**Through-feed deburring machine with return loop**

**Who and why**
- Sheet-metal shops that cut thin flat blanks still dress the edges by hand.
- We sell a dry through-feed deburring machine with five abrasive heads and an oval return loop. An integrator fits it into one customer's hall.

**Work**
- Steel parallelograms, 310 mm by 170 mm, skewed 45 degrees, 0.5 to 4 mm thick. Other blanks weigh up to 4 kg.
- Both faces deburred, at least 10 finished blanks a minute, at a feed of at least 5 m/min.
- One person at each end of the machine.
- Loading and unloading at 900 mm, level with the customer's benches.

**Site**
- Floor space 6.8 m by 2.2 m with doors shut; height under 2.4 m.
- The fork truck lifts 1 t, so no single lift may weigh more.
- Supply 380 V three-phase, 7.3 kW.
- Extraction duct from above: bore 300 mm, flange 400 mm, six 11 mm holes on a 360 mm circle.
- Dry hall with conductive steel dust, which must stay away from the electrics.

**Use and care**
- Abrasives wear unevenly. Working height must be set and read to 0.1 mm.
- One person changes an abrasive at the machine with hand tools.

**Safety**
- Openings and gaps to ISO 13857 and ISO 13854; electrics to IEC 60204-1.

**Business**
- 20 machines a year.
- Middle price class: cost matters, but not ahead of uptime.
- The maker is a special-machine builder with cutting, forming, welding, machining, painting and assembly in house. Local suppliers do castings, mouldings, forgings, gears, heat treatment and plating; drives and controls come from the trade.

# The design

**What the brief comes down to**

A skewed blank is 310 + 170 = 480 mm long overall. To keep the points of neighbours apart I allow a pitch over 480 mm, so 10 a minute take a feed near 5 m/min. Each blank passes twice, once for each face.

**1. Two lanes under one set of heads**

Heads above and below the work would finish both faces in one pass. That means five more motors of 0.75 kW: 5.2 kW of shaft power becomes 9.0 kW, over the 7.3 kW supply, and the belt must be broken under every head. I put all heads above a 600 mm belt with two lanes. Fresh blanks run in the rear lane (y 90 to 260), turned ones in the front lane (y -200 to -30). At 18 rpm on a 100 mm drum with a 3 mm belt the feed is 5.8 m/min. At 519 mm pitch that is 11 finished blanks a minute.

**2. A loop that changes the lane**

Two equal curves would bring a blank back in the lane it left, where fresh ones are being laid. So the outer radii are 900 mm left and 770 mm right. The loop then shifts each blank 2 × (900 - 770) = 260 mm, from rear lane to front. A bar at 10 degrees on the feed's front rail steers in work from the loop's outer edge.

The belt after the heads passes about 240 mm below the feed's end and climbs at 8 degrees to the loop's level. That drop leaves room to turn a 170 mm wide blank over about its long edge.

That belt covers only y -92 to 307, so most of the front lane ends over nothing. A chute at 27 degrees closes the gap. Its slope, tan 27° = 0.51, exceeds the 0.2 to 0.4 friction of steel on paint, so a finished blank that nobody takes slides down and comes round again.

**3. Belt curves, not roller curves**

The blanks' sharp points would dip between rollers, above all at 0.5 mm. I use 400 mm belts on cones of 2.5 degrees half angle, with the apex on the curve's centre, so that surface speed follows radius. A bead under the belt's outer edge runs behind guide rollers and stops the belt creeping inward.

**4. Each head has its own height**

One common lift would be cheaper, but rollers wear unevenly. Each 70 × 600 mm roller therefore rides on two cast-iron slides, four 20 mm pillars and two linked screw jacks. The 4 mm screw behind a 4:1 worm gives 1 mm a turn, so 0.1 mm is 36 degrees of handwheel. Depth stops hold the roller 0.3 mm over the belt, and 50 mm of lift above 3 mm work gives room to change it.

A motor fixed in the base would see its V-belt centres change by 52.7 mm over that travel. I hang the motor from the slide, so belt tension stays the same. Split couplings join the roller's shaft to its spindles; it lifts out through a door while bearings and V-belt stay.

**5. Holding thin work down**

Seven sprung rollers press the work on the belt. On 3 mm work each spring is squeezed 9 mm at 16.2 N/mm, which gives 146 N, or 292 N a roller.

**6. Forces against drives**

- **Heads:** 0.75 kW at 2,800 rpm is 2.56 N m, or 73 N at the roller's rim, at 10 m/s. On 3 mm work one press roller holds against one head if the belt grips with 0.25. On 0.5 mm sheet the springs are squeezed only 6.5 mm and a roller gives 210 N, so that takes a grip of 0.35. Springs half as stiff would need 0.7 there, and a blank that slips can be thrown out at a mouth. A lone blank in the rear lane lies 175 mm off the roller's middle, where one spring bears three quarters of the force; it gets some 135 N and needs about 0.55. Hence a grip-top belt, and a test of the hold. All this is at rated torque; at the motor's peak of 3.8 N m the lone blank needs about 0.8, so before release the inverters' torque limit must be set to what the belt proves to grip.
- **Feed:** on 4 mm work a press roller gives 324 N, so the drag is (7 × 324 + 600) × 0.3 = 860 N. The gearmotor's 60 N m gives 60 / 0.0515 = 1,165 N.
- **Slope:** 160 N × (sin 8° + 0.3 cos 8°) = 70 N, against 26 / 0.031 = 840 N.
- **Rear run:** 400 × 0.3 = 120 N, against 840 N.
- **Curves:** 200 × 0.3 = 60 N, against 39 / 0.037 = 1,050 N at the left cone's large end.
- **Lifts:** a head of about 30 kg needs 300 × 0.001 / (2π × 0.15) = 0.3 N m at the handwheel.
- **Chains:** the feed's pulls 60 / 0.0245 = 2,450 N; a half-inch chain breaks near 18 kN. Its shaft stubs are 42CrMo4, with an estimated 150 MPa at the shoulder; their fatigue strength, with the notches of fillet and keyway, isn't shown and has to be worked out.

**7. Cabinet, fingers and dust**

The cabinet is a frame of 50 mm square tube under sheet, split at 895 mm, just under the belt, so the hood lifts off without touching the conveyor, once the handwheels are off and its cables are disconnected. Clear shields leave a 6 mm slot at each mouth, and the first nip lies 25 mm behind it. Spring-loaded bolts lock the doors, and solenoids draw them back only once the heads have run down.

The control gear stands in a closed, gasketed bay. A filter fan would cool it for less, but it blows in hall air, and a filter mat lets fine conductive dust through to the gear. So an air-to-air heat exchanger is screwed on the cabinet's right wall: the bay's air goes round through two ports, and hall air passes only the outer side. At 30 W/K an estimated 350 W keeps the bay 350 / 30 = 12 K above the hall.

**Making it, at 20 a year**

No piece earns a tool of its own.

- **Frames, legs, ties:** sawn S235 tube, welded and powder coated.
- **Rails, guards, panels:** laser cut and folded, in S235 3 mm and DC01 1 to 2 mm.
- **Curve rails:** laser-cut flanges on a rolled web, because a channel cannot be folded round a curve.
- **Loop drums:** tube, discs and shaft welded together; the belt's crown is turned on the tube.
- **Cones:** turned from 6061 bar.
- **Slides:** milled from continuous-cast iron bar, with both guide bores reamed in one set-up.
- **Pillars:** C45, ground and hard chromed.
- **Bought:** belts, chains, gearmotors, motors, jacks, bearings, abrasive rollers, inverters, safety gear.

**Cables**

Head motor cables hang in bows that allow the lift. Conveyor cables leave by plugs in the right wall, so the integrator can part the modules. All but the feed's cross the floor inside the loop and run in tubes under the rear run.

**Assembly and service**

1. Weld and coat the base; fit feet, beams and pillars.
2. Build the feed conveyor and bolt it on the beams.
3. Fit press rollers, heads, jacks and motors, then the control gear.
4. Fit out the hood, bolt it on, add the handwheels, hang the doors.
5. Build two curves, rear run and slope; slip the endless belts on the curves before their inner rails.
6. Bolt the modules together; add gearmotors, chains and guards.
7. Wire, test stops and locks, set the heads on sample blanks.

**Check against the brief**

- **Sheet 0.5 to 4 mm:** met at the heads (0.3 mm minimum gap) and mouths (6 mm). Thin points crossing the belt joints or meeting the plates over the curves' outer edges, and the hold on 0.5 mm sheet, are to be tested.
- **4 kg blanks:** the drives have the margin; landing on the slope is to be tested.
- **Both faces, 10 a minute:** the belt gives 11; the hand work, with one person at each end, is to be tested.
- **Feed 5 m/min:** met, 5.8. **Height 900 mm:** met, the feed belt's top lies at 900.
- **Space:** met, 6,085 × about 1,990 × 2,157 mm.
- **1 t a lift:** the line is specified at 970 kg, though I estimate nearer 1,100 kg. It travels as five modules, the cabinet heaviest at an estimated 700 kg. To be weighed.
- **7.3 kW:** to be tested; with every motor at full load it takes an overall efficiency of 71 % (5.2 / 7.3), controls included, which leaves little margin.
- **Duct:** met, bore 300 mm, flange 400 mm, six 11 mm holes on a 360 mm circle.
- **0.1 mm setting:** 36 degrees of handwheel; the counter's reading and the repeatability are to be tested.
- **Abrasive change:** to be tested; the far coupling lies about 890 mm behind the doors.
- **Dust:** no hall air is blown into the control gear's bay; sealing to be tested. The control box still opens to the hood through an open grommet, which must give way to a sealed cable entry.
- **ISO 13857, ISO 13854:** met at the mouths, where a 6 mm slot asks for 10 mm to the nip and has 25. The chute stands 27 mm from the feed belt where a finger needs 25; that is to be measured once the modules are bolted together. The rest, and IEC 60204-1, await the safety audit.
- **Price class:** not costed.

Weak spots: turning is by hand. Two blanks that leave both lanes together can land on each other; that stays open until a sensor that stops the loop at a double blank is added. And a curve must be drawn out of the loop to change its endless belt; the buyer has yet to say whether that downtime suits.

design.py (build123d, millimetres) builds the pieces and their assembly, and ends with product, the parts list, where each made piece names the folder of its shop programs. Its other words: bodies: what moves as one, the first standing still; joins: how the copies of a body hold; joints: a tree, each at 0 in the pose drawn; stops: copies that meet at the end of a range; couples: gears, screws, belts and cables; springs: their two ends; cables: drawn only; order: each copy with the way it comes from, and how far; show: about six seconds of the product at work; carries: the load of its use; yearly: how many are made in a year; spec: the ratings, loads, sizes and flows of such a product; drives: what moves each axis; tools: tool points with their payload. Part 1 of 5:

FILE: design.py
"""Through-feed deburring machine with five abrasive heads and an oval return loop.

X runs along the straights, Y across them; the origin is on the floor under the cabinet's centre.
"""
import math
from collections import defaultdict
from contextlib import contextmanager

from build123d import *


BELT_Z = 900  # top of all level belts
SHEET, LINER = 1.5, 1  # skins, panels and guards; sheets inside the cabinet
CLEAR = {4: 4.5, 5: 5.5, 6: 6.6, 8: 9, 10: 11}  # clearance holes by thread
ACCESS = {6: 12, 10: 18}  # holes that pass a screw's head through a tube's near wall
CLINCH_HOLE, RIVET_HOLE = {5: 6.4, 6: 8.7}, {4: 6, 6: 9}  # for nuts in sheet and in tube, by thread
LEAD_IN = 0.5  # chamfer on the ends of shafts
PITCH = {4: 0.7, 5: 0.8, 6: 1, 8: 1.25, 10: 1.5, 12: 1.75, 14: 2, 16: 2}
KEYWAY = {20: (6, 3.5, 20), 25: (8, 4, 25)}  # DIN 6885 A by shaft: width, depth, length

# Cabinet
CAB_L, CAB_W = 1350, 1130
BASE_Z, STOREY = 65, 830  # underside of the base; base and hood are equally high
SEAM_Z, ROOF_Z = BASE_Z + STOREY, BASE_Z + 2 * STOREY
TUBE, TUBE_WALL, TUBE_R, BEAM_WALL = 50, 2, 4, 3  # the two tubes under the mechanism have the thicker wall
INNER_L, INNER_W, INNER_H = CAB_L - 2 * TUBE, CAB_W - 2 * TUBE, STOREY - 2 * TUBE
POST_X, POST_Y = (CAB_L - TUBE) / 2, (CAB_W - TUBE) / 2
VENT_D, VENT_LOW, VENT_HIGH = 8, 115, 15  # holes that vent the posts in welding and baking, from their foot and their top
BAY_W, BAY_X = POST_X - TUBE, POST_X / 2  # the openings beside a middle post
CROSS_TOP = 740  # the end tubes that carry the mechanism
UPRIGHT_Y, UPRIGHT_H = -175, CROSS_TOP - BASE_Z - 2 * TUBE
MOUTH_W, MOUTH_H = 752, 130  # belt openings in the hood
FOOT_PLATE, FOOT_PLATE_T, FOOT_INSET = 90, 15, 65
HOOD_SCREW_X = 603  # lugs inside the corners hold the hood to the base
PANEL_GAP, PANEL_FLANGE = 3, 15
TAB, TAB_T, TAB_HOLE = 50, 6, 22
DUCT_D, DUCT_T, DUCT_H = 300, 2, 124
DUCT_FLANGE_D, DUCT_FLANGE_T, DUCT_PCD, DUCT_HOLES = 400, 12, 360, 6
LAMP_AT, LAMP_POLE, LAMP_TIER, LAMP_D = (-560, -465), 208, 74, 62
DECK_W, DECK_Y, DECK_Z, GROMMET_X, GROMMET_HOLE = 70, -480, 855, -565, 40
CABLE_EYE_W, CABLE_EYE_L = 60, 75
DRAWER_L, DRAWER_W, DRAWER_H, DRAWER_Y = 588, 850, 25, -15
RUNNER_H, RUNNER_W, RUNNER_T, RUNNER_TONGUE, RUNNER_STOP = 40, 20, 2, 3, 28
PULL_PITCH, PULL_D, PULL_H, PULL_Z = 96, 10, 32, 15  # the drawers' handles

# Doors and windows
DOOR_T, DOOR_GAP, DOOR_DEPTH, DOOR_PLAY = 2, 4, 25, 1
DOOR_W, DOOR_H = (INNER_L - 3 * DOOR_GAP) / 2, INNER_H - 2 * DOOR_GAP
DOOR_X, DOOR_Z = (DOOR_W + DOOR_GAP) / 2, SEAM_Z + (STOREY - DOOR_PLAY) / 2
PIVOT_X, PIVOT_BACK, PIVOT_D = INNER_L / 2 - 34, 14, 8  # concealed pivots
BUSH_D, BUSH_L, BUSH_FLANGE_D, BUSH_FLANGE_T = 11, 5, 16, 2
BOSS_D, BOSS_L, BOSS_FLANGE_D, BOSS_FLANGE_T = 12, 11, 16, 1.5
DOOR_SWING = 135.5  # there the steel frame round its window meets the post, 18 short of the pane
WINDOW_W, WINDOW_H, WINDOW_R = 455, 552, 40
PANE_W, PANE_H, PANE_T = 500, 615, 5
END_WINDOW_W, END_WINDOW_H, END_WINDOW_Z = 850, 420, 1375
END_PANE_W, END_PANE_H = 900, 485
STUD_PITCH, STUD_OUT, STUD_HOLE = 300, 17, 9
STRIP_L, STRIP_W, STRIP_T = 440, 20, 3
DOOR_STRIPS = [(0, s * (WINDOW_H / 2 + STUD_OUT)) for s in (-1, 1)]
END_STRIPS = [(k * END_PANE_W / 4, s * (END_WINDOW_H / 2 + STUD_OUT)) for k in (-1, 1) for s in (-1, 1)]
INTERLOCK_X, INTERLOCK_PITCH, INTERLOCK_W = 70, 40, 24
LOCK, LOCK_BOLT_D, LOCK_BOLT_L, LOCK_STROKE = (120, 40, 25), 6, 12, 7  # guard locks under the door head
TONGUE_W, TONGUE_L, TONGUE_T, TONGUE_Z = 16, 20, 3, 15
WORK_LIGHT_X, WORK_LIGHT_PITCH = -370, 214
SHIELD_W, SHIELD_H, SHIELD_GAP = 780, 160, 6  # ISO 13857 asks 10 behind this slot; the first nip lies 25 behind it
SHIELD_FOOT, SHIELD_SIDE = 9, 4  # beside the belt a shield reaches down to the rails
SHIELD_Z, LINTEL_Z = BELT_Z + SHIELD_GAP + SHIELD_H / 2, SEAM_Z + MOUTH_H + TUBE / 2
SHIELD_SCREWS, SHIELD_STRIP_L = [(x, 0) for x in (-320, 0, 320)], 700
EYE_Y, EYE_PITCH, EYE_IN, EYE_T, EYE_LEAD = -115, 28, 10, 10, (363, 1018)

# Controls
BOX_W, BOX_H, BOX_DEPTH, BOX_AT = 330, 260, 80, (-300, 1510)
SCREEN_AT, SCREEN_CUT = (-40, 12), (192, 138)
BUTTON_PITCH, BUTTON_Y, BUTTON_HOLE = 60, -92, 22.3
BOX_TAB_IN = 30
ISOLATOR_AT, ISOLATOR_PITCH, ISOLATOR_BOX = (-463, 778), 48, 72
PRESSURE_AT, EARTH_AT = (152, 1230), (440, 175)
EXIT_STOP_AT = (-470, 970)  # the emergency stop at the unloading place
SOCKET_PLATE, SOCKET_PLATE_T, SOCKET_AT, SOCKET_PITCH = (260, 140), 6, (350, 520), 55

# The control gear stands in a closed bay, which a heat exchanger cools without letting hall air in
GEAR_BAY_FRONT, GEAR_BAY_BACK, GEAR_BAY_H = -430, UPRIGHT_Y - TUBE / 2, UPRIGHT_H - LINER
GEAR_Z = CROSS_TOP - TUBE - GEAR_BAY_H / 2
GEAR_PLATE, GEAR_PLATE_T, GEAR_SCREW_IN = (540, 470), 2.5, 20
DIN_L, DIN_ROWS, DIN_SCREWS, INVERTER_PITCH = 500, (145, -95), (-240, 240), 95
INVERTER_X = [(k - 2) * INVERTER_PITCH for k in range(5)]
HATCH, COVER, COVER_FLANGE, COVER_PITCH = (550, 480), (592, 536), 12, 280
GASKET, GASKET_W, GASKET_T = (570, 514), 16, 2  # its middle line, which the screws follow
EXCHANGER, EXCHANGER_FLANGE, EXCHANGER_AT = (280, 550, 150), (25, 3), ((GEAR_BAY_FRONT + GEAR_BAY_BACK) / 2, GEAR_Z)
PORT, PORT_PITCH = (180, 90), 380  # the bay's air leaves by the upper port and comes back cooled by the lower
SEAL_HOLE, SEAL_Z, SEAL_BESIDE, RISER_X, ENTRY_Z, ENTRY_PITCH = 18, 150, 35, 16, 410, 5.5
MAINS_CABLE, FEEDER, MOTOR_CABLE, SIGNAL_CABLE, POWER_WIRE, CONTROL_WIRE = 12, 10, 8, 4, 8, 3
# Seals in the bay's front and back: cable, x, z
FRONT_SEALS = {"mains": (MAINS_CABLE, RISER_X, SEAL_Z), "feeder": (FEEDER, -RISER_X, 655), "earth": (SIGNAL_CABLE, -RISER_X, 620)}
BACK_SEALS = {"mains": (MAINS_CABLE, 60, SEAL_Z), "earth": (SIGNAL_CABLE, -580, SEAL_Z), "socket 6": (SIGNAL_CABLE, -130, SEAL_Z), "socket 7": (SIGNAL_CABLE, -100, SEAL_Z),
              **{f"head {n}": (MOTOR_CABLE, BAY_X + x, SEAL_Z) for n, x in enumerate(INVERTER_X, 1)},
              **{f"socket {n}": (MOTOR_CABLE, BAY_X + x + SEAL_BESIDE, SEAL_Z) for n, x in enumerate(INVERTER_X, 1)}}

# Conveyor frames
RAIL_W, RAIL_H, RAIL_T = 45, 90, 3
LEG, LEG_WALL, LEG_H, TIE_Z, CURVE_TIE_Z, TOP_TIE_Z = 45, 2, 830, 167.5, 132.5, 792.5
LOOP_W, BACK_Y = 505, 1395  # width over the rails; rear face of the loop
LEFT_R, RIGHT_R = 900, 770  # outer faces of the curves
LEFT_END, RIGHT_END = -1310, 3015  # where curves and straights meet
TAIL = 45  # the curves' rails run on straight beyond the cones
LEFT_CENTRE, RIGHT_CENTRE = (LEFT_END - TAIL, BACK_Y - LEFT_R), (RIGHT_END + TAIL, BACK_Y - RIGHT_R)
REAR_L, REAR_Y, REAR_LEG_IN = RIGHT_END - LEFT_END, BACK_Y - LOOP_W / 2, 292.5
REAR_LEG_PITCH = REAR_L / 2 - REAR_LEG_IN
SLOPE_L, SLOPE_ANGLE, SLOPE_Y = 2060, 8, BACK_Y - 2 * RIGHT_R + LOOP_W / 2
SLOPE_LEG_X = (1210, 2815)
GUIDE_X, GUIDE_TOP, GUIDE_T = (1315, 1800), 817, 3
CHUTE_X, CHUTE_Z, CHUTE_ANGLE = 1325, 786, 27  # it starts more than a finger from the feed belt and lies on the front guide's top
CHUTE_WING, CHUTE_LAND, CHUTE_TAPER, CHUTE_R = 235, 5, 120, 10  # it reaches from that guide up to the feed belt's front edge
CHUTE_LIP_L, CHUTE_LIP_W = 140, 65  # its lip over the slope's belt
LINK_Z, LINK_H, LINK_T = 810, 40, 10  # lugs that bolt the modules together
CAP_T, CAP_LEG, CAP_SCREW = 2, 30, 18
BEARER, BED_T, BED_FLANGE, BED_IN = 25, 2, 20, 75  # slider beds on cross bearers
BEARERS, BEARER_IN = 5, 160
CONDUIT_Y, CONDUIT_DROP, CURVE_CABLE_IN = 30, 40, 165  # cable ways under the rear run and the curves
CONDUIT_Z = TOP_TIE_Z - LEG - CONDUIT_DROP

# Belts, drums and their bearings
BELT_W, BELT_T = 400, 2
DRUM_D, DRUM_WALL, DRUM_L, DRUM_IN, CROWN, CROWN_L = 60, 3, 404, 35, 0.4, 90
DRUM_Z = BELT_Z - BELT_T - DRUM_D / 2
DISC_T, DISC_SUNK, DISC_VENT = 8, 14, 8
SHAFT_D, JOURNAL_D = 20, 17
DRUM_CORE_D, SHOULDER_SUNK, SHOULDER_R = 30, 8, 1  # the discs are welded on a thick core, where the stress range stays under 47 MPa
BEARING_D, BEARING_W = 40, 16  # 2203-2RS
CUP_D, CUP_L, CUP_FLOOR, CUP_RELIEF, BEARING_FLOAT = 48, 22, 8, 33, 0.5
CUP_SCREW, CUP_PIN, CUP_PIN_L, CUP_PIN_R = 8, 4, 8, 12
BEARING_IN = RAIL_T + CUP_FLOOR + BEARING_FLOAT + BEARING_W / 2  # from a rail's outer face
SLACKEN, RETENSION = 12, 4  # a tail bearing's travel, to fit and to track the belt
SLOPE_TAKE_UP = 20  # more travel on the slope, which has no tensioner: 1.2 % of its belt in all
TAKE_UP, TAKE_UP_SHIFT = SLACKEN + RETENSION, (SLACKEN - RETENSION) / 2
LUG, LUG_T, JACKING_L = 30, 10, 35
SPANNER_WINDOW = (36, 32)
TAIL_GUARD, TAIL_GUARD_T, TAIL_GUARD_SCREWS = (-22, 122), 2, (-10, 110)  # under a tail drum's nip, from its axis toward the head
IDLER_D, IDLER_AXLE, IDLER_END, SNUB_X = 50, 20, 2, 55  # feed and rear run: a roller presses the return strand down between two snub rollers
TENSION_UP, TENSION_TRAVEL = 7, (3, 42)  # its axis over the strand, and its travel up and down; that takes up 72 of belt
FEED_TENSIONER_X, REAR_TENSIONER_X = 150, -420  # from the conveyor's middle
CHEEK_L, CHEEK_T, CHEEK_Y, CHEEK_NECK, CHEEK_TOP = 150, 15, (-63, -6), 50, 36  # heights from the strand
TENSION_BOLT_L, SOCKET_NOTCH = 80, 24
TENSION_GUARD_L, TENSION_GUARD_SCREW = 170, 30
CONE_ANGLE = 2.5  # half angle; the apex lies on the curve's centre
CONE_ROOT_R = {LEFT_R: 1.5, RIGHT_R: 3.5}  # fillets at the cones' shanks, as large as the sprocket's hub allows
BELT_EDGE = {LEFT_R: LEFT_R - 44, RIGHT_R: RIGHT_R - 52}  # outer radii of the curved belts
BEAD_W, BEAD_H = 7, 6
RIB_ANGLES, RIB_T = (-66, -33, 0, 33, 66), 4
COMB_T, COMB_W, COMB_FINGERS, COMB_PITCH = 8, 20, 8, 9
TRACK_D, TRACK_W = 16, 11
KEEPER_T, KEEPER_GAP, KEEPER_ANGLE, KEEPER_END = 3, 1.5, 55, 66
KEEPER_SCREW_IN, SEAT, SEAT_H, SEAT_IN, SEAT_EAR = 30, 20, 15, 15, 24  # keeper and inner rail are screwed on seat blocks, and come off for an endless belt
RIB_END_H, REST_W, REST_IN = 18, 20, 12  # the ribs' inner ends lie on rests in the inner rail
RETURN_ANGLES = (-58, -22, 12, 42)
RUN_WHEEL_D, CURVE_WHEEL_D, WHEEL_W, WHEEL_PITCH, ROD_D, ROD_L = 35, 26, 12, 180, 10, 432
HANGER_W, HANGER_L, HANGER_T, HANGER_SHORT = 25, 34, 4, 11.5
GAP_T, GAP_EAR, NIP = 3, 16, 4  # plates in the gaps between the belts, which leave less than a finger to each belt
GAP_SCREW = (GAP_EAR / 2, 882)
GAP_RIB, GAP_RIB_X = (480, 14, 6), 0.5
SLOPE_PLATE_DROP = 3  # the plate after the slope lies under that belt's crest

# Chain drives
CHAIN_PITCH, CHAIN_ROLLER, TEETH = 12.7, 8.51, 12  # ISO 606, 08B-1
CHAIN_PIN, CHAIN_W, CHAIN_JOINER = 4.45, 17, 3.9  # the connecting link's pins are longer by the last, and point toward the drive plate
SPROCKET_R = CHAIN_PITCH / 2 / math.sin(math.pi / TEETH)
SPROCKET_T, SPROCKET_L, SPROCKET_HUB, SPROCKET_SCREW = 7.2, 25, 35, 11
CHAIN_IN, FEED_CHAIN_IN = 36, 42  # from a rail's outer face
KEY_IN = 9  # from the teeth to the middle of the key
# Plate and guard, seen from the drum's axis: start, end, and depth of the upper edge. low: depth of the plate's lower edge. earth: the frame's earth stud
# ear: where the ear ends by which a plate is welded on beyond the drum, so that the chain pulls between two welds
FEED_DRIVE = dict(name="Feed", chain="Long", pitches=22, angle=25, plate=(0, 335, 57), guard=(15, 335, 45), low=180, earth=(100, 100), ear=-32)
RUN_DRIVE = dict(name="Run", chain="Short", pitches=11, angle=60, plate=(-14, 140, 35), guard=(-14, 140, 44), low=182, earth=(0, 60), ear=-28)
LEFT_DRIVE = dict(name="Left", chain="Long", pitches=22, angle=30, plate=(0, 305, 52), guard=(15, 305, 55), low=200, hand=-1, earth=(100, 80))
RIGHT_DRIVE = dict(name="Right", chain="Long", pitches=22, angle=30, plate=(0, 305, 40), guard=(5, 305, 43), low=200, hand=1, earth=(100, 80))
DRIVE_PLATE_T, DRIVE_PLATE_BACK, CHAIN_SLACK = 6, 14, 6
DRIVE_EAR_H, DRIVE_TAB = 40, CHAIN_IN + DRIVE_PLATE_BACK - RAIL_W  # a tab of the rail's flange and a longer link lug reach out to a run's plate
RUN_NOTCH_X, LEG_NOTCH_R, LEG_NOTCH_DEPTH = 22, 3, 6  # they pass the chain: in a run's rail, from the drum's axis, and in the top of the right curve's leg
CHAIN_COVER_L, CHAIN_COVER_H, CHAIN_COVER_LEG, CHAIN_COVER_IN = 190, 15, 43.5, 50  # closes the slot between belt and top flange beside a chain
LEFT_FLANGE_W, LEFT_COVER_OUT = 54, 5
GUARD_IN, GUARD_SPACER, GUARD_SCREW_IN, GUARD_ROOF = 6, 38, 14, 138
GEAR_PCD, GEAR_PILOT, WORM_OFFSET, WORM_BACK = 90, 60, 40, 80

# Feed conveyor
FEED_L, FEED_W, FEED_RAIL_W, FEED_BELT_W, FEED_BELT_T = 2612, 720, 53, 600, 3
FEED_DRUM_D, FEED_DRUM_WALL, FEED_DRUM_L, FEED_DRUM_X = 100, 3, 604, 1245
FEED_DRUM_Z = BELT_Z - FEED_BELT_T - FEED_DRUM_D / 2
FEED_SHAFT_L, FEED_CORE_D, FEED_CORE_L, FEED_DISC_T = FEED_W - 2 * RAIL_T - 4, 40, 30, 15
FEED_ROD_X, FEED_ROD_L, FEED_WHEELS = 640, 620, (-240, -120, 0, 120, 240)  # they carry the return strand clear of the cabinet's walls
FEED_STRAND_Z = FEED_DRUM_Z - FEED_DRUM_D / 2 - FEED_BELT_T
PAN_L, PAN_X, PAN_SCREW_X = 200, -1179, -1195  # encloses the tail drum's nip
TABLE_L, TABLE_T, TABLE_SCREW_X, TABLE_SCREW_Y, TABLE_SINK = 1300, 8, (-570, -190, 190, 570), 250, 18.4  # process bed
TABLE_BEARER_W, TABLE_BEARER_H = 16, 45
FEED_BED_L, FEED_BEARER_X = 535, (700, 1060)
FEED_SCREW_X, FEED_SCREW_Y = 500, 337
LANE_BAR, LANE_BAR_T, LANE_BAR_ANGLE, LANE_BAR_X, LANE_BAR_GAP = (350, 12), 10, 10, -700, 3  # on the front rail, before the entry shield
FEED_HANGER = (34, 30)
FEED_HANGER_X = (FEED_DRIVE["ear"] + FEED_HANGER[0] / 2, 308)  # one at each end of the drive plate
UCFL204 = dict(length=113, width=60, bolts=90, hole=12, flange=12, hub=25.5, middle=15, height=33.3, bore=20, ring=31, rim=28.2)
UCFL205 = dict(length=130, width=68, bolts=99, hole=16, flange=14, hub=27, middle=16, height=35.8, bore=25, ring=34.1, rim=33.7)

# Abrasive heads
BLANK_L, BLANK_W, BLANK_T = 310, 170, 3  # the work: parallelograms skewed 45 degrees; the machine takes sheet from 0.5 to 4 thick
HEADS, HEAD_PITCH = 5, 217
HEAD_X = [(k - (HEADS - 1) / 2) * HEAD_PITCH for k in range(HEADS)]
ROLLER_D, ROLLER_L = 70, 600
HEAD_Z = BELT_Z + BLANK_T + ROLLER_D / 2
HEAD_SHAFT_D, IDLE_END, DRIVE_END, ROLLER_KEY_Y = 25, 395, 472, 270
COUPLING_D, COUPLING_L, COUPLING_SLIT, COUPLING_SEAT, COUPLING_SCREW = 50, 54, 1, 6, (17, 14)  # they join the roller's shaft to its two spindles
COUPLING_Y, SHAFT_GAP = (ROLLER_L + COUPLING_L) / 2, 1
LIFT, ROLLER_WEAR = (0.3 - BLANK_T, 50), 8  # from the depth stops, which keep the roller 0.3 over the belt and are screwed in as it wears, to the top
DEPTH_STOP_TAP = 30
STATION_Y = 410
BEAM_L, BEAM_W, BEAM_T, BEAM_Y, BEAM_TUBE_Y = 1300, 100, 15, 375, 400
BEAM_TOP, BEAM_SCREW_X = CROSS_TOP + TUBE + BEAM_T, (-580, -HEAD_PITCH, HEAD_PITCH, 580)
SLIDE_L, SLIDE_H, SLIDE_T, SLIDE_BORE, SLIDE_BOLT = 150, 104, 35, 27, 35  # the bore keeps a spindle level while the roller is out
GUIDE_BUSH_D, GUIDE_BUSH_L, WIPER_D, WIPER_H = 23, 25, 26, 4  # ISO 3547 bushes behind wipers
PILLAR_D, PILLAR_PLAY, PILLAR_X, PILLAR_FOOT_D, PILLAR_TAP = 20, 0.05, 58, 28, 22
PILLARS = [x + s * PILLAR_X for x in HEAD_X for s in (-1, 1)]
PILLAR_FOOT = HEAD_Z + LIFT[0] - ROLLER_WEAR - SLIDE_H / 2 - BEAM_TOP
PILLAR_H = HEAD_Z + LIFT[1] + SLIDE_H / 2 - BEAM_TOP
JACK_W, JACK_H, JACK_X, JACK_WORM, JACK_SHAFT, JACK_PLATE_T = 60, 50, (-30, 45), 25, 72, 12
JACK_BOLTS = [(x, y) for x in (-22, 37) for y in (-23, 23)]
JACK_Z, JACK_PIN = BEAM_TOP + PILLAR_H + JACK_PLATE_T, 58
CROSS_SHAFT_D, CROSS_SHAFT_L, CROSS_SHAFT_BORE = 20, 2 * (STATION_Y - 48), 28
HANDWHEEL_D, HANDLE_R = 125, 48
MOTOR_DROP, MOTOR_SLOT, MOTOR_HANGER_W, MOTOR_HANGER_T = 382, 20, 130, 8
MOTOR_PCD, MOTOR_PILOT, MOTOR_SHAFT_D = 100, 80, 19  # IEC 80 B14
PULLEY_D, PULLEY_RIM, PULLEY_L, PULLEY_HUB, PULLEY_SCREW, PULLEY_Y = 63, 20, 32, 48, 26, 469  # section SPZ, ISO 4183
VEE_W, VEE_H, VEE_TOP, VEE_ANGLE, GROOVE_H = 9.7, 8, 2, 34, 11
PRESS_X = [-598] + [(k - HEADS / 2) * HEAD_PITCH for k in range(HEADS + 1)]
PRESS_D, PRESS_WALL, PRESS_BUSH_D, PRESS_BUSH_L, PRESS_AXLE_D = 22, 3.5, 16, 12, 12
PRESS_BITE, PRESS_RISE = 0.5, 5  # nuts set each roller so that the work lifts it by the first; it can rise by the second
PRESS_Z = BELT_Z + BLANK_T + PRESS_D / 2
FORK_W, FORK_T, FORK_H, FORK_Y, FORK_ROOF = 36, 12, 170, 368, 15
PRESS_L, PRESS_AXLE_L = 2 * FORK_Y - FORK_T - 6, 2 * FORK_Y + FORK_T + 6
SPRING_D, SPRING_WIRE, SPRING_COILS, SPRING_FREE, SPRING_ROD = 9, 1.7, 13.5, 49, 80  # 16.2 N/mm, 146 N each on the work
SPRING_L = BEAM_TOP + FORK_H - FORK_ROOF - PRESS_Z - PRESS_AXLE_D / 2

ON = (Align.CENTER, Align.CENTER, Align.MIN)
UNDER = (Align.CENTER, Align.CENTER, Align.MAX)
CUT = Mode.SUBTRACT
X, Y, Z = Vector(1, 0, 0), Vector(0, 1, 0), Vector(0, 0, 1)
SIDES = (-1, 1)


def sin(degrees):
    return math.sin(math.radians(degrees))


def cos(degrees):
    return math.cos(math.radians(degrees))


def tan(degrees):
    return math.tan(math.radians(degrees))


def at(origin, z_dir=Z, x_dir=None):
    """A place whose own Z and X point along the given ways."""
    return Plane(origin=origin, x_dir=x_dir, z_dir=z_dir).location


def grid(x, y):
    return [(i * x, j * y) for i in SIDES for j in SIDES]


# ---------------------------------------------------------------- shared sketches and features

def half_section(*points):
    """A face through (radius, z) points, to be revolved about Z."""
    return Face(Wire.make_polygon([(r, 0, z) for r, z in points]))


def tube_section(size, wall):
    with BuildSketch() as section:
        RectangleRounded(size, size, TUBE_R)
        RectangleRounded(size - 2 * wall, size - 2 * wall, TUBE_R - wall, mode=CUT)
    return section.sketch


def standing_tube(height, size=TUBE, wall=TUBE_WALL):
    with BuildPart() as tube:
        extrude(tube_section(size, wall), height)
    return tube.part


def lying_tube(length, size=TUBE, wall=TUBE_WALL):
    with BuildPart() as tube:
        extrude(Plane.YZ * tube_section(size, wall), length / 2, both=True)
    return tube.part


def round_bar(d, start, end):
    with BuildPart() as bar:
        with BuildSketch(Plane.XY.offset(start)):
            Circle(d / 2)
        extrude(amount=end - start)
        chamfer(bar.edges().filter_by(GeomType.CIRCLE), LEAD_IN)
    return bar.part


def flange_section(root, out, t, depth):
    """A right-angle bend of inside radius t and its flange, rising from the sheet's edge at root."""
    with BuildSketch(Plane(root, x_dir=out, z_dir=out.cross(Z))) as section:
        with Locations((0, 2 * t)):
            Circle(2 * t)
            Circle(t, mode=CUT)
        Rectangle(2 * t, 2 * t, align=Align.MIN, mode=Mode.INTERSECT)
        with Locations((t, 2 * t)):
            Rectangle(t, depth - 2 * t, align=Align.MIN)
    return section.sketch


def tray(length, width, t, ends=0, sides=0, short=0):
    """A sheet on z = 0 with flanges folded up at its ends (X) and sides (Y), which stop short of the corners."""
    x, y = length / 2 - 2 * t * bool(ends), width / 2 - 2 * t * bool(sides)
    with BuildPart() as sheet:
        Box(2 * x, 2 * y, t, align=ON)
        for s in SIDES:
            if ends:
                extrude(flange_section(X * s * x, X * s, t, ends), y - short, both=True)
            if sides:
                extrude(flange_section(Y * s * y, Y * s, t, sides), x - short, both=True)
    return sheet.part


def holes(points, d, normal=Z, depth=None):
    """Drills the part that is being built at these points of a face."""
    with Locations(*[at(Vector(p), normal) for p in points]):
        Hole(d / 2, depth)


def keyway_section(z, shaft_d):
    """The floor of a DIN 6885 A keyway on the +X side of a shaft along Z."""
    width, depth, length = KEYWAY[shaft_d]
    with BuildSketch(Plane((shaft_d / 2 - depth, 0, z), x_dir=Z, z_dir=X)) as floor:
        SlotOverall(length, width)
    return floor.sketch


def studs_of(strips):
    return [(x + s * STUD_PITCH / 2, y) for x, y in strips for s in SIDES]


# ---------------------------------------------------------------- cabinet frame

def make_post():
    with BuildPart() as post:
        add(standing_tube(STOREY))
        holes([(0, -TUBE / 2, VENT_LOW), (0, TUBE / 2, STOREY - VENT_HIGH)], VENT_D, Y, TUBE_WALL)
    return post.part


def make_middle_post():
    with BuildPart() as post:
        add(standing_tube(INNER_H))
        holes([(0, -TUBE / 2, INNER_H - VENT_HIGH)], VENT_D, Y, TUBE_WALL)
    return post.part


def make_upright():
    return standing_tube(UPRIGHT_H)  # carries the electrical plates


def make_jamb():
    return standing_tube(MOUTH_H)


def make_long_tube():
    return lying_tube(INNER_L)


def make_cross_tube():
    return lying_tube(INNER_W)


def make_floor_tube():
    with BuildPart() as tube:
        add(lying_tube(INNER_W))
        holes([(s * (CAB_W / 2 - FOOT_INSET), 0, -TUBE / 2) for s in SIDES], 17, depth=TUBE_WALL)  # pass the middle feet's studs
    return tube.part


def make_door_sill():
    with BuildPart() as tube:
        add(lying_tube(INNER_L))
        holes([(s * PIVOT_X, PIVOT_BACK - TUBE / 2, TUBE / 2) for s in SIDES], BOSS_D, depth=TUBE_WALL)
    return tube.part


def make_door_head():
    with BuildPart() as tube:
        add(lying_tube(INNER_L))
        holes([(s * PIVOT_X, PIVOT_BACK - TUBE / 2, -TUBE / 2) for s in SIDES], BOSS_D, depth=TUBE_WALL)
        holes([(x + dx, INTERLOCK_W / 2, -TUBE / 2) for x, dx in grid(INTERLOCK_X, INTERLOCK_PITCH / 2)], RIVET_HOLE[4], depth=TUBE_WALL)
        holes([(WORK_LIGHT_X + s * WORK_LIGHT_PITCH / 2, 0, 0) for s in SIDES], CLEAR[6], Y)
        holes([(WORK_LIGHT_X + s * WORK_LIGHT_PITCH / 2, -TUBE / 2, 0) for s in SIDES], ACCESS[6], Y, TUBE_WALL)
    return tube.part


BOSS_R = BOSS_D / 2 - 0.05
BOSS_OUTLINE = [(BOSS_R - 0.5, BOSS_L), (BOSS_R, BOSS_L - 0.5), (BOSS_R, 0), (BOSS_FLANGE_D / 2, 0), (BOSS_FLANGE_D / 2, -BOSS_FLANGE_T)]


def make_pivot_boss():
    with BuildPart() as boss:  # takes a door's shoulder screw, M6
        revolve(half_section(*BOSS_OUTLINE, (3, -BOSS_FLANGE_T), (3, BOSS_L)))
    return boss.part


def make_lintel():
    with BuildPart() as tube:
        add(lying_tube(INNER_W))
        holes([(x, TUBE / 2, 0) for x, _ in SHIELD_SCREWS], RIVET_HOLE[6], Y, TUBE_WALL)
        holes([(EYE_Y + s * EYE_PITCH / 2, EYE_IN, -TUBE / 2) for s in SIDES], RIVET_HOLE[4], depth=TUBE_WALL)
    return tube.part


def make_beam_tube():
    with BuildPart() as tube:
        add(lying_tube(CAB_L - 2 * TUBE_R, wall=BEAM_WALL))
        holes([(x, 0) for x in BEAM_SCREW_X], CLEAR[10])
        holes([(x, 0, -TUBE / 2) for x in BEAM_SCREW_X], ACCESS[10], depth=BEAM_WALL)
        holes([(x, STATION_Y - BEAM_TUBE_Y) for x in PILLARS], ACCESS[10])  # for the pillars' screws and their key
    return tube.part


def lug(hole):
    with BuildPart() as block:
        Box(LUG, LUG, LUG_T, align=ON)
        holes([(0, 0)], hole)
    return block.part


def make_tapped_lug():
    return lug(8)


def make_hood_lug():
    return lug(CLEAR[8])


def make_lamp_plate():
    with BuildPart() as plate:  # stiffens the roof under the stack light
        with BuildSketch() as outline:
            with Locations((-INNER_L / 2 - LAMP_AT[0], -INNER_W / 2 - LAMP_AT[1])):
                Rectangle(100, 85, align=Align.MIN)
            fillet(outline.vertices().sort_by(Axis((0, 0, 0), (1, 1, 0)))[-1], 35)
        extrude(amount=TAB_T)
        holes([(0, 0)], BUTTON_HOLE + 2)
    return plate.part


def make_cable_eye():
    with BuildPart() as eye:
        with BuildSketch():
            Circle(CABLE_EYE_W / 2)
            Rectangle(CABLE_EYE_L, CABLE_EYE_W, align=(Align.MIN, Align.CENTER))
        extrude(amount=SHEET)
        holes([(0, 0)], GROMMET_HOLE)
    return eye.part


def make_foot_plate():
    with BuildPart() as plate:
        with BuildSketch():
            with Locations((TUBE_R - FOOT_INSET, TUBE_R - FOOT_INSET)):
                RectangleRounded(FOOT_PLATE, FOOT_PLATE, 8, align=Align.MIN)
        extrude(amount=FOOT_PLATE_T)
        holes([(0, 0)], 16)
    return plate.part


def make_corner_tab():
    with BuildPart() as tab:
        with BuildSketch() as outline:
            with Locations((-TAB_HOLE, -TAB_HOLE)):
                Rectangle(TAB, TAB, align=Align.MIN)
            chamfer(outline.vertices().sort_by(Axis((0, 0, 0), (1, 1, 0)))[-1], TAB - 15)
        extrude(amount=TAB_T)
        holes([(0, 0)], 6)
    return tab.part


# ---------------------------------------------------------------- cabinet skin

def base_wall():
    """An end wall of the base, centred at the seam; its notch passes the feed conveyor and the belt's return strand."""
    with BuildPart() as wall:
        with BuildSketch():
            Rectangle(CAB_W, STOREY, align=(Align.CENTER, Align.MAX))
            Rectangle(FEED_W + 4, 2 * (RAIL_H + 2), mode=CUT)
            Rectangle(FEED_BELT_W + 10, 2 * (RAIL_H + 17), mode=CUT)
        extrude(amount=SHEET)
    return wall.part


def make_base_left_wall():
    y, z = ISOLATOR_AT[0], ISOLATOR_AT[1] - SEAM_Z
    with BuildPart() as wall:
        add(base_wall())
        holes([(y, z)], 12)
        holes([(y + i, z + j) for i, j in grid(ISOLATOR_PITCH / 2, ISOLATOR_PITCH / 2)], CLEAR[4])
        holes([(EARTH_AT[0], EARTH_AT[1] - SEAM_Z)], CLEAR[6])
    return wall.part


EXCHANGER_SCREWS = grid(95, (EXCHANGER[1] - EXCHANGER_FLANGE[0]) / 2)


def make_base_right_wall():
    with BuildPart() as wall:
        add(base_wall())
        with BuildSketch():
            with Locations((SOCKET_AT[0], SOCKET_AT[1] - SEAM_Z)):
                RectangleRounded(SOCKET_PLATE[0] - 30, SOCKET_PLATE[1] - 30, 10)  # for the sockets
            with Locations(*[(EXCHANGER_AT[0], EXCHANGER_AT[1] - SEAM_Z + s * PORT_PITCH / 2) for s in SIDES]):
                Rectangle(*PORT)
        extrude(amount=SHEET, mode=CUT)
        holes([(EXCHANGER_AT[0] + x, EXCHANGER_AT[1] - SEAM_Z + y) for x, y in EXCHANGER_SCREWS], CLINCH_HOLE[5])
    return wall.part


SOCKETS = [((i - 1.5) * SOCKET_PITCH, s * SOCKET_PITCH / 2) for s in (1, -1) for i in range(4)]


def make_socket_plate():
    with BuildPart() as plate:
        with BuildSketch():
            RectangleRounded(*SOCKET_PLATE, 5)
        extrude(amount=SOCKET_PLATE_T)
        holes(SOCKETS, 20)  # M20 x 1.5
    return plate.part


def hood_wall():
    with BuildPart() as wall:
        with BuildSketch():
            Rectangle(CAB_W, STOREY, align=(Align.CENTER, Align.MIN))
            Rectangle(MOUTH_W, 2 * MOUTH_H, mode=CUT)
        extrude(amount=SHEET)
    return wall.part


BOX_SCREWS = grid(BOX_W / 2 - SHEET - TAB_HOLE, BOX_TAB_IN)


def make_hood_left_wall():
    y, z = BOX_AT[0], BOX_AT[1] - SEAM_Z
    with BuildPart() as wall:
        add(hood_wall())
        holes([(y, z)], GROMMET_HOLE)
        holes([(y + i, z + j) for i, j in BOX_SCREWS], CLEAR[6])
        holes([(PRESSURE_AT[0], PRESSURE_AT[1] - SEAM_Z)], CLEAR[10])
    return wall.part


def make_hood_right_wall():
    with BuildPart() as wall:
        add(hood_wall())
        with BuildSketch():
            with Locations((0, END_WINDOW_Z - SEAM_Z)):
                RectangleRounded(END_WINDOW_W, END_WINDOW_H, WINDOW_R)
        extrude(amount=SHEET, mode=CUT)
        holes([(x, y + END_WINDOW_Z - SEAM_Z) for x, y in studs_of(END_STRIPS)], 5)
        holes([(EXIT_STOP_AT[0], EXIT_STOP_AT[1] - SEAM_Z)], BUTTON_HOLE)
    return wall.part


def make_roof():
    with BuildPart() as roof:
        Box(CAB_L + 2 * SHEET, CAB_W, SHEET, align=ON)
        holes([(0, 0)], DUCT_D)
        holes([LAMP_AT], BUTTON_HOLE)
    return roof.part


def make_floor_sheet():
    with BuildPart() as floor:
        with BuildSketch():
            Rectangle(2 * POST_X, INNER_W - 4)
            with Locations(*[(x, GEAR_BAY_BACK) for x in (-POST_X, 0, POST_X)]):
                Rectangle(TUBE + 12, TUBE + 6, align=(Align.CENTER, Align.MIN), mode=CUT)  # for the uprights
        extrude(amount=LINER)
    return floor.part


BAY_ROOF_Y = (GEAR_BAY_FRONT + GEAR_BAY_BACK) / 2
KEY_HOLES = [(x, -BEAM_TUBE_Y) for x in BEAM_SCREW_X] + [(x, -STATION_Y) for x in PILLARS] + [(s * FEED_SCREW_X, -FEED_SCREW_Y) for s in SIDES]


def make_bay_roof():
    with BuildPart() as roof:  # upside down
        add(tray(2 * POST_X, GEAR_BAY_BACK - GEAR_BAY_FRONT - 2 * SHEET, LINER, sides=PANEL_FLANGE))
        holes([(x, BAY_ROOF_Y - y) for x, y in KEY_HOLES], SEAL_HOLE)  # a straight key reaches the front beam's screws through them; then they are plugged
    return roof.part


def bay_wall(seals):
    with BuildPart() as wall:
        Box(CAB_L, GEAR_BAY_H, SHEET, align=ON)
        holes([(x, z - GEAR_Z) for _, x, z in seals.values()], SEAL_HOLE)
    return wall.part


def make_bay_back():
    return bay_wall(BACK_SEALS)


COVER_SCREWS = grid(COVER_PITCH / 2, GASKET[1] / 2) + grid(GASKET[0] / 2, COVER_PITCH / 2)


def make_bay_front():
    with BuildPart() as front:
        add(bay_wall(FRONT_SEALS))
        with BuildSketch(), GridLocations(2 * BAY_X, 0, 2, 1):
            RectangleRounded(*HATCH, 5)
        extrude(amount=SHEET, mode=CUT)
        holes([(s * BAY_X + x, y) for s in SIDES for x, y in COVER_SCREWS], CLINCH_HOLE[5])
        holes([(0, ENTRY_Z - GEAR_Z)], GROMMET_HOLE)
    return front.part


def make_bay_cover():
    with BuildPart() as cover:
        add(tray(*COVER, LINER, COVER_FLANGE, COVER_FLANGE, LINER))
        holes(COVER_SCREWS, CLEAR[5])
    return cover.part


def make_deck_strip():
    with BuildPart() as deck:  # roofs the cables in front of the dust drawers
        Box(INNER_L - 4, DECK_W, SHEET, align=ON)
        holes([(GROMMET_X, 0)], GROMMET_HOLE)
    return deck.part


def make_duct_collar():
    with BuildPart() as collar:  # the shop's extractor draws air in at the mouths and round the panels
        with BuildSketch():
            Circle(DUCT_D / 2 + DUCT_T)
            Circle(DUCT_D / 2, mode=CUT)
        extrude(amount=DUCT_H - DUCT_FLANGE_T)
    return collar.part


def make_duct_flange():
    with BuildPart() as flange:
        with BuildSketch():
            Circle(DUCT_FLANGE_D / 2)
            Circle(DUCT_D / 2, mode=CUT)
            with PolarLocations(DUCT_PCD / 2, DUCT_HOLES, 30):
                Circle(CLEAR[10] / 2, mode=CUT)
        extrude(amount=DUCT_FLANGE_T)
    return flange.part


PANEL_SCREWS = grid(BAY_W / 2 - TAB_HOLE, INNER_H / 2 - TAB_HOLE)


def make_panel():
    with BuildPart() as panel:
        add(tray(BAY_W - 2 * PANEL_GAP, INNER_H - 2 * PANEL_GAP, SHEET, PANEL_FLANGE, PANEL_FLANGE, TAB))
        holes(PANEL_SCREWS, CLEAR[6])
    return panel.part


def make_door():
    """Its pivots are at +X; turned over, it is the other door."""
    with BuildPart() as door:
        add(tray(DOOR_W, DOOR_H, DOOR_T, PANEL_FLANGE, DOOR_DEPTH, DOOR_T))
        with BuildSketch():
            RectangleRounded(WINDOW_W, WINDOW_H, WINDOW_R)
        extrude(amount=DOOR_T, mode=CUT)
        holes(studs_of(DOOR_STRIPS), 5)
        holes([(PIVOT_X - DOOR_X, 0, PIVOT_BACK)], BUSH_D, Y)
        holes([(INTERLOCK_X - DOOR_X + s * INTERLOCK_PITCH / 2, 0, PIVOT_BACK) for s in SIDES], CLEAR[4], Y)
    return door.part


def make_window_frame():
    with BuildPart() as frame:  # spot welded on the door, over the heads of the pane's studs
        with BuildSketch():
            RectangleRounded(PANE_W, PANE_H, 3)
            RectangleRounded(WINDOW_W, WINDOW_H, WINDOW_R, mode=CUT)
        extrude(amount=SHEET)
    return frame.part


BUSH_R, BUSH_BORE = BUSH_D / 2 + 0.025, PIVOT_D + 0.1
BUSH_OUTLINE = [(BUSH_R - 0.5, BUSH_L), (BUSH_R, BUSH_L - 0.5), (BUSH_R, 0), (BUSH_FLANGE_D / 2, 0), (BUSH_FLANGE_D / 2, -BUSH_FLANGE_T)]


def make_door_bush():
    with BuildPart() as bush:
        revolve(half_section(*BUSH_OUTLINE, (BUSH_BORE / 2, -BUSH_FLANGE_T), (BUSH_BORE / 2, BUSH_L)))
    return bush.part


def pane(width, height, points):
    with BuildPart() as sheet:
        with BuildSketch():
            RectangleRounded(width, height, 6)
        extrude(amount=PANE_T)
        holes(points, STUD_HOLE)
    return sheet.part


def make_door_pane():
    return pane(PANE_W, PANE_H, studs_of(DOOR_STRIPS))


def make_end_pane():
    return pane(END_PANE_W, END_PANE_H, studs_of(END_STRIPS))


def make_mouth_shield():
    leads = [(s * EYE_LEAD[0], EYE_LEAD[1] - SHIELD_Z) for s in SIDES]
    with BuildPart() as shield:
        with BuildSketch() as outline:
            with Locations((0, SHIELD_H / 2)):
                Rectangle(SHIELD_W, SHIELD_H + SHIELD_FOOT, align=(Align.CENTER, Align.MAX))
            with Locations((0, -SHIELD_H / 2)):
                Rectangle(FEED_BELT_W + 2 * SHIELD_SIDE, SHIELD_FOOT, align=(Align.CENTER, Align.MAX), mode=CUT)
            fillet(outline.vertices(), 4)
        extrude(amount=PANE_T)
        holes([(x, LINTEL_Z - SHIELD_Z) for x, _ in SHIELD_SCREWS] + leads, STUD_HOLE)
    return shield.part


def clamp_strip(length, points, screw):
    with BuildPart() as strip:
        with BuildSketch():
            RectangleRounded(length, STRIP_W, 3)
        extrude(amount=STRIP_T)
        holes(points, CLEAR[screw])
    return strip.part


def make_pane_strip():
    return clamp_strip(STRIP_L, studs_of([(0, 0)]), 5)


def make_shield_strip():
    return clamp_strip(SHIELD_STRIP_L, SHIELD_SCREWS, 6)


PULL_SCREWS = [(s * PULL_PITCH / 2, 0) for s in SIDES]


def make_dust_drawer():
    with BuildPart() as drawer:  # its corners are closed with sealant
        add(tray(DRAWER_L, DRAWER_W, SHEET, DRAWER_H, DRAWER_H))
        holes([(x, -DRAWER_W / 2, PULL_Z) for x, _ in PULL_SCREWS], CLEAR[5], Y, SHEET)
    return drawer.part


def make_drawer_runner():
    root = DRAWER_W / 2 - RUNNER_T
    with BuildPart() as runner:
        add(tray(2 * (root - RUNNER_TONGUE), RUNNER_H, RUNNER_T, sides=RUNNER_W))
        Box(root, RUNNER_STOP, RUNNER_T, align=(Align.MIN, Align.CENTER, Align.MIN))
        extrude(flange_section(X * root, X, RUNNER_T, RUNNER_W), RUNNER_STOP / 2, both=True)  # stops the drawer at home
    return runner.part


BUTTONS = [((k - 2) * BUTTON_PITCH, BUTTON_Y) for k in range(5)]


def make_control_box():
    """Seen from inside: +X points to the rear of the machine."""
    with BuildPart() as box:
        add(tray(BOX_W, BOX_H, SHEET, BOX_DEPTH, BOX_DEPTH))
        with Locations((-SCREEN_AT[0], SCREEN_AT[1])):
            Box(*SCREEN_CUT, 2 * SHEET, mode=CUT)
        holes(BUTTONS, BUTTON_HOLE, depth=SHEET)  # IEC 60947-5-1, 22 mm
    return box.part


GEAR_SCREWS = grid(GEAR_PLATE[0] / 2 - GEAR_SCREW_IN, GEAR_PLATE[1] / 2 - GEAR_SCREW_IN)


def make_electrical_plate():
    with BuildPart() as plate:
        with BuildSketch():
            RectangleRounded(*GEAR_PLATE, 5)
        extrude(amount=GEAR_PLATE_T)
        holes(GEAR_SCREWS, CLEAR[6])
        holes([(x, y) for x in DIN_SCREWS for y in DIN_ROWS], CLINCH_HOLE[5])
    return plate.part


# ---------------------------------------------------------------- conveyor frames

def make_leg():
    return standing_tube(LEG_H, LEG, LEG_WALL)


def make_link_leg():
    with BuildPart() as leg:
        add(make_leg())
        holes([(0, 0, LINK_Z)], CLEAR[10], X)
        holes([(LEG / 2, 0, LINK_Z)], ACCESS[10], X, LEG_WALL)
    return leg.part


STOP_Z, STOP_PITCH = 600, 54  # stop buttons on the rearmost leg of each curve


def make_stop_leg():
    with BuildPart() as leg:
        add(make_link_leg())
        holes([(LEG / 2, 0, STOP_Z + s * STOP_PITCH / 2) for s in SIDES], RIVET_HOLE[4], X, LEG_WALL)
        with BuildSketch(Plane.YZ.offset(LEG / 2)), Locations((-LEG / 2, LEG_H)):
            SlotCenterToCenter(LEG, 2 * LEG_NOTCH_R)  # passes the right curve's chain
        extrude(amount=-LEG_NOTCH_DEPTH, mode=CUT)
    return leg.part


def under_slope(x):
    """Height of the slope rails' underside."""
    return LEG_H - (RIGHT_END - LINK_T - x) * tan(SLOPE_ANGLE)


def slope_leg(x):
    with BuildPart() as leg:
        extrude(tube_section(LEG, LEG_WALL), LEG_H)
        split(bisect_by=Plane((0, 0, under_slope(x)), z_dir=(-sin(SLOPE_ANGLE), 0, cos(SLOPE_ANGLE))), keep=Keep.BOTTOM)
    return leg.part


def make_low_slope_leg():
    return slope_leg(SLOPE_LEG_X[0])


def make_high_slope_leg():
    return slope_leg(SLOPE_LEG_X[1])


def make_cross_tie():
    return lying_tube(LOOP_W - 2 * LEG, LEG, LEG_WALL)


def make_curve_tie():
    x = LEG + SEAT_IN - LOOP_W / 2
    with BuildPart() as tie:  # a screw from below holds the inner rail
        add(make_cross_tie())
        holes([(x, 0)], CLEAR[6])
        holes([(x, 0, -LEG / 2)], ACCESS[6], depth=LEG_WALL)
    return tie.part


def make_seat_block():
    with BuildPart() as block:
        Box(SEAT, SEAT, SEAT_H, align=ON)
        holes([(0, 0)], CLEAR[6])
    return block.part


def make_rear_tie():
    return lying_tube(REAR_LEG_PITCH - LEG, LEG, LEG_WALL)


def make_slope_tie():
    return lying_tube(SLOPE_LEG_X[1] - SLOPE_LEG_X[0] - LEG, LEG, LEG_WALL)


def make_cable_tube():
    return lying_tube(REAR_LEG_PITCH + LEG, LEG, LEG_WALL)  # under the rear run


def make_tube_hanger():
    return standing_tube(CONDUIT_DROP, BEARER, LEG_WALL)  # leaves room to take the tension roller out


def make_loop_bearer():
    return lying_tube(LOOP_W - 2 * RAIL_T, BEARER, LEG_WALL)


def make_feed_bearer():
    return lying_tube(FEED_W - 2 * RAIL_T, BEARER, LEG_WALL)


def make_table_bearer():
    with BuildPart() as bar:
        Box(FEED_W - 2 * RAIL_T, TABLE_BEARER_W, TABLE_BEARER_H)
        holes([(s * TABLE_SCREW_Y, 0, TABLE_BEARER_H / 2) for s in SIDES], 8, depth=18)
    return bar.part


def make_process_bed():
    with BuildPart() as bed:
        Box(TABLE_L, FEED_DRUM_L, TABLE_T, align=ON)
        with Locations(*[(x, s * TABLE_SCREW_Y, TABLE_T) for x in TABLE_SCREW_X for s in SIDES]):
            CounterSinkHole(CLEAR[8] / 2, TABLE_SINK / 2, counter_sink_angle=90)  # ISO 10642, the head a little under the face
    return bed.part


def make_feed_bed():
    return tray(FEED_BED_L, FEED_DRUM_L, BED_T, sides=BED_FLANGE)


def straight_bed(length):
    with BuildPart() as bed:
        Box(length, BELT_W, BED_T, align=ON)
    return bed.part


def make_rear_bed():
    return straight_bed(REAR_L / 2 - BED_IN)


def make_slope_bed():
    return straight_bed(SLOPE_L - 2 * BED_IN)


JACKING_HEAD = SLACKEN + LUG_T + 14  # from a tail bearing's side to the middle of the spanner's window
LOWER_FLANGE = Plane((0, RAIL_T - RAIL_H / 2, 0), x_dir=X, z_dir=-Y)

def tensioner_notches(x, width, drum_l):
    """Notches the rail that is being built: below for the cheek's neck, above for the socket on its bolt."""
    back = (width - drum_l) / 2 - IDLER_END - CHEEK_T
    with Locations((x, -RAIL_H / 2, back)):
        Box(CHEEK_NECK + 1, 2 * RAIL_T, RAIL_W, align=ON, mode=CUT)
    with Locations((x, RAIL_H / 2, back + (CHEEK_T - SOCKET_NOTCH) / 2)):
        Box(SOCKET_NOTCH, 2 * RAIL_T, RAIL_W, align=ON, mode=CUT)


def loop_rail(length, head=0, tail=0, chain=False, capped=False, travel=0, tensioner=None):
    """A channel with its web on z = 0 and +Y up. head, tail: the end (-1 or 1) at which that drum sits. travel: what the tail's slot has more."""
    drum, y = length / 2 - DRUM_IN, DRUM_Z - LEG_H - RAIL_H / 2
    with BuildPart() as rail:
        add(tray(length, RAIL_H, RAIL_T, sides=RAIL_W))
        if head:
            holes([(head * drum, y)], CLEAR[CUP_SCREW])
        if tail:
            with BuildSketch(), Locations((tail * (drum - TAKE_UP_SHIFT - travel / 2), y)):
                SlotCenterToCenter(TAKE_UP + travel, CLEAR[CUP_SCREW])
            with BuildSketch(LOWER_FLANGE), Locations((tail * (drum - CUP_D / 2 - JACKING_HEAD - 1.5 * travel), RAIL_W)):
                RectangleRounded(SPANNER_WINDOW[0] + travel, 2 * SPANNER_WINDOW[1], 3)
            extrude(amount=RAIL_T, mode=CUT)
            holes([(tail * (drum - travel - x), -RAIL_H / 2, RAIL_W / 2) for x in TAIL_GUARD_SCREWS], CLINCH_HOLE[5], Y, RAIL_T)
        if chain:
            tab = RUN_DRIVE["plate"][1] - RUN_NOTCH_X
            with BuildSketch(LOWER_FLANGE), Locations((head * (drum - RUN_NOTCH_X - tab / 2), RAIL_W)):
                Rectangle(tab, 2 * DRIVE_TAB)  # carries the drive plate
            extrude(amount=RAIL_T)
            with BuildSketch(LOWER_FLANGE), Locations((head * (drum - RUN_NOTCH_X), RAIL_W)):
                RectangleRounded(82, 44, 3)
            extrude(amount=RAIL_T, mode=CUT)
        if capped:
            holes([(tail * (length / 2 - CAP_SCREW), -RAIL_H / 2, RAIL_W / 2)], CLINCH_HOLE[5], Y, RAIL_T)
        if tensioner:
            tensioner_notches(-head * (length / 2 + tensioner), LOOP_W, DRUM_L)
    return rail.part


def make_rear_drive_rail():
    return loop_rail(REAR_L / 2, head=-1, chain=True, tensioner=REAR_TENSIONER_X)  # the rear rails are butt welded from halves


def make_rear_head_rail():
    return loop_rail(REAR_L / 2, head=1, tensioner=REAR_TENSIONER_X)


def make_rear_outer_tail_rail():
    return loop_rail(REAR_L / 2, tail=1)


def make_rear_inner_tail_rail():
    return loop_rail(REAR_L / 2, tail=-1)


def make_slope_drive_rail():
    return loop_rail(SLOPE_L, head=1, tail=-1, chain=True, capped=True, travel=SLOPE_TAKE_UP)


def make_slope_front_rail():
    return loop_rail(SLOPE_L, head=-1, tail=1, capped=True, travel=SLOPE_TAKE_UP)


def feed_rail(head):
    y = FEED_DRUM_Z - BEAM_TOP - RAIL_H / 2
    with BuildPart() as rail:
        add(tray(FEED_L, RAIL_H, RAIL_T, sides=FEED_RAIL_W))
        holes([(head * FEED_DRUM_X + s * UCFL204["bolts"] / 2, y) for s in SIDES], CLEAR[10])
        with BuildSketch(), Locations(*[(head * (TAKE_UP_SHIFT - FEED_DRUM_X) + s * UCFL204["bolts"] / 2, y) for s in SIDES]):
            SlotCenterToCenter(TAKE_UP, CLEAR[10])
        with BuildSketch(LOWER_FLANGE), Locations((-head * (FEED_DRUM_X - UCFL204["length"] / 2 - JACKING_HEAD), RAIL_W)):
            RectangleRounded(SPANNER_WINDOW[0], 2 * SPANNER_WINDOW[1], 3)
        extrude(amount=RAIL_T, mode=CUT)
        holes([(s * (FEED_L / 2 - CAP_SCREW), -RAIL_H / 2, FEED_RAIL_W / 2) for s in SIDES], CLINCH_HOLE[5], Y, RAIL_T)
        holes([(head * x, -RAIL_H / 2, FEED_W / 2 - FEED_SCREW_Y) for x in (PAN_SCREW_X, -FEED_SCREW_X, FEED_SCREW_X)], CLINCH_HOLE[6], Y, RAIL_T)
        tensioner_notches(head * FEED_TENSIONER_X, FEED_W, FEED_DRUM_L)
    return rail.part


def make_feed_front_rail():
    return feed_rail(-1)


def make_feed_drive_rail():
    with BuildPart() as rail:
        add(feed_rail(1))
        with BuildSketch(LOWER_FLANGE), Locations((FEED_DRUM_X - 87, RAIL_W)):
            RectangleRounded(170, 32, 3)  # passes the chain
        extrude(amount=RAIL_T, mode=CUT)
    return rail.part


def end_cap(width):
    """Its face lies on z = 0; its leg reaches under the rail, whose underside is y = 0."""
    with BuildPart() as cap:
        with BuildSketch() as face:
            with Locations((0, CAP_T)):
                Rectangle(width, RAIL_H - CAP_T, align=(Align.CENTER, Align.MIN))
            fillet(face.vertices().group_by(Axis.Y)[-1], 2 * RAIL_T)
        extrude(amount=CAP_T)
        extrude(flange_section((0, CAP_T, 0), -Y, CAP_T, CAP_LEG), width / 2, both=True)
        holes([(0, 0, CAP_SCREW + 2 * CAP_T)], CLEAR[5], Y)
    return cap.part


def make_end_cap():
    return end_cap(RAIL_W)


def make_feed_end_cap():
    return end_cap(FEED_RAIL_W)


def make_bearing_nut():
    with BuildPart() as nut:  # lies on an ear of a UCFL204 and hugs its hub, so that it needs no spanner inside the rail
        with BuildSketch():
            Rectangle(UCFL204["length"] / 2, LUG, align=(Align.MIN, Align.CENTER))
            Circle(UCFL204["width"] / 2 - 0.5, mode=CUT)
        extrude(amount=LUG_T)
        holes([(UCFL204["bolts"] / 2, 0)], 10)
    return nut.part


def slope_guide(top):
    foot = [(x, under_slope(x) + (RAIL_H - RAIL_T) / cos(SLOPE_ANGLE)) for x in GUIDE_X]
    with BuildPart() as guide:
        with BuildSketch() as outline:
            Polygon(*[(x - GUIDE_X[0], z - top) for x, z in foot], (GUIDE_X[1] - GUIDE_X[0], 0), (0, 0), align=None)
            fillet(outline.vertices().group_by(Axis.Y)[-1], 4)
        extrude(amount=GUIDE_T)
    return guide.part


def make_side_guide():
    return slope_guide(GUIDE_TOP)


def make_front_guide():
    return slope_guide(CHUTE_Z)


def make_chute():
    """Slides what leaves the front of the feed belt on to the slope. y = 0 lies on the front guide; +Y runs down to the lip, which throws the work clear of the rail."""
    length = GUIDE_X[1] - CHUTE_X
    with BuildPart() as chute:
        with BuildSketch() as outline:
            Polygon((0, -CHUTE_WING), (length - CHUTE_TAPER, -CHUTE_WING), (length, CHUTE_LAND), (CHUTE_LIP_L, CHUTE_LAND),
                    (CHUTE_LIP_L, CHUTE_LIP_W), (0, CHUTE_LIP_W), align=None)
            fillet(outline.vertices(), CHUTE_R)
        extrude(amount=GUIDE_T)
    return chute.part


def make_lane_bar():
    """Steers work that comes round on the loop's outer edge into the entry shield's slot."""
    length, width = LANE_BAR
    with BuildPart() as bar:
        with BuildSketch(), Locations(((width - length) / 2, 0)):
            SlotOverall(length, width)
        extrude(amount=LANE_BAR_T)
    return bar.part


def link_lug(length):
    with BuildPart() as block:
        with Locations(((LEG - length) / 2, 0)):
            Box(length, LINK_H, LINK_T, align=ON)
        holes([(0, 0)], 10)
    return block.part


def make_link_lug():
    return link_lug(LEG)


def make_drive_lug():
    return link_lug(LEG + DRIVE_TAB)


TAIL_GUARD_HOLES = [(x, s * (LOOP_W - RAIL_W) / 2) for x in TAIL_GUARD_SCREWS for s in SIDES]
PAN_HOLES = [(PAN_SCREW_X - PAN_X, s * FEED_SCREW_Y) for s in SIDES]


def make_tail_guard():
    with BuildPart() as guard:  # also covers the spanner windows
        with BuildSketch(), Locations((TAIL_GUARD[0], 0)):
            RectangleRounded(TAIL_GUARD[1] - TAIL_GUARD[0], LOOP_W - 4 * RAIL_T, 4, align=(Align.MIN, Align.CENTER))
        extrude(amount=TAIL_GUARD_T)
        holes(TAIL_GUARD_HOLES, CLEAR[5])
    return guard.part


def make_feed_tail_pan():
    width = FEED_W - 4 * RAIL_T
    with BuildPart() as pan:  # its sides bear on the rails; floor and end leave the belt less than a finger
        add(tray(PAN_L - 8 * SHEET, width, SHEET, sides=SEAT_H + SHEET))
        Box(PAN_L / 2 - 2 * SHEET, width - 8 * SHEET, SHEET, align=(Align.MAX, Align.CENTER, Align.MIN))
        extrude(flange_section(X * (2 * SHEET - PAN_L / 2), -X, SHEET, SEAT_H + SHEET - NIP), width / 2 - 4 * SHEET, both=True)
        holes(PAN_HOLES, CLEAR[6])
    return pan.part
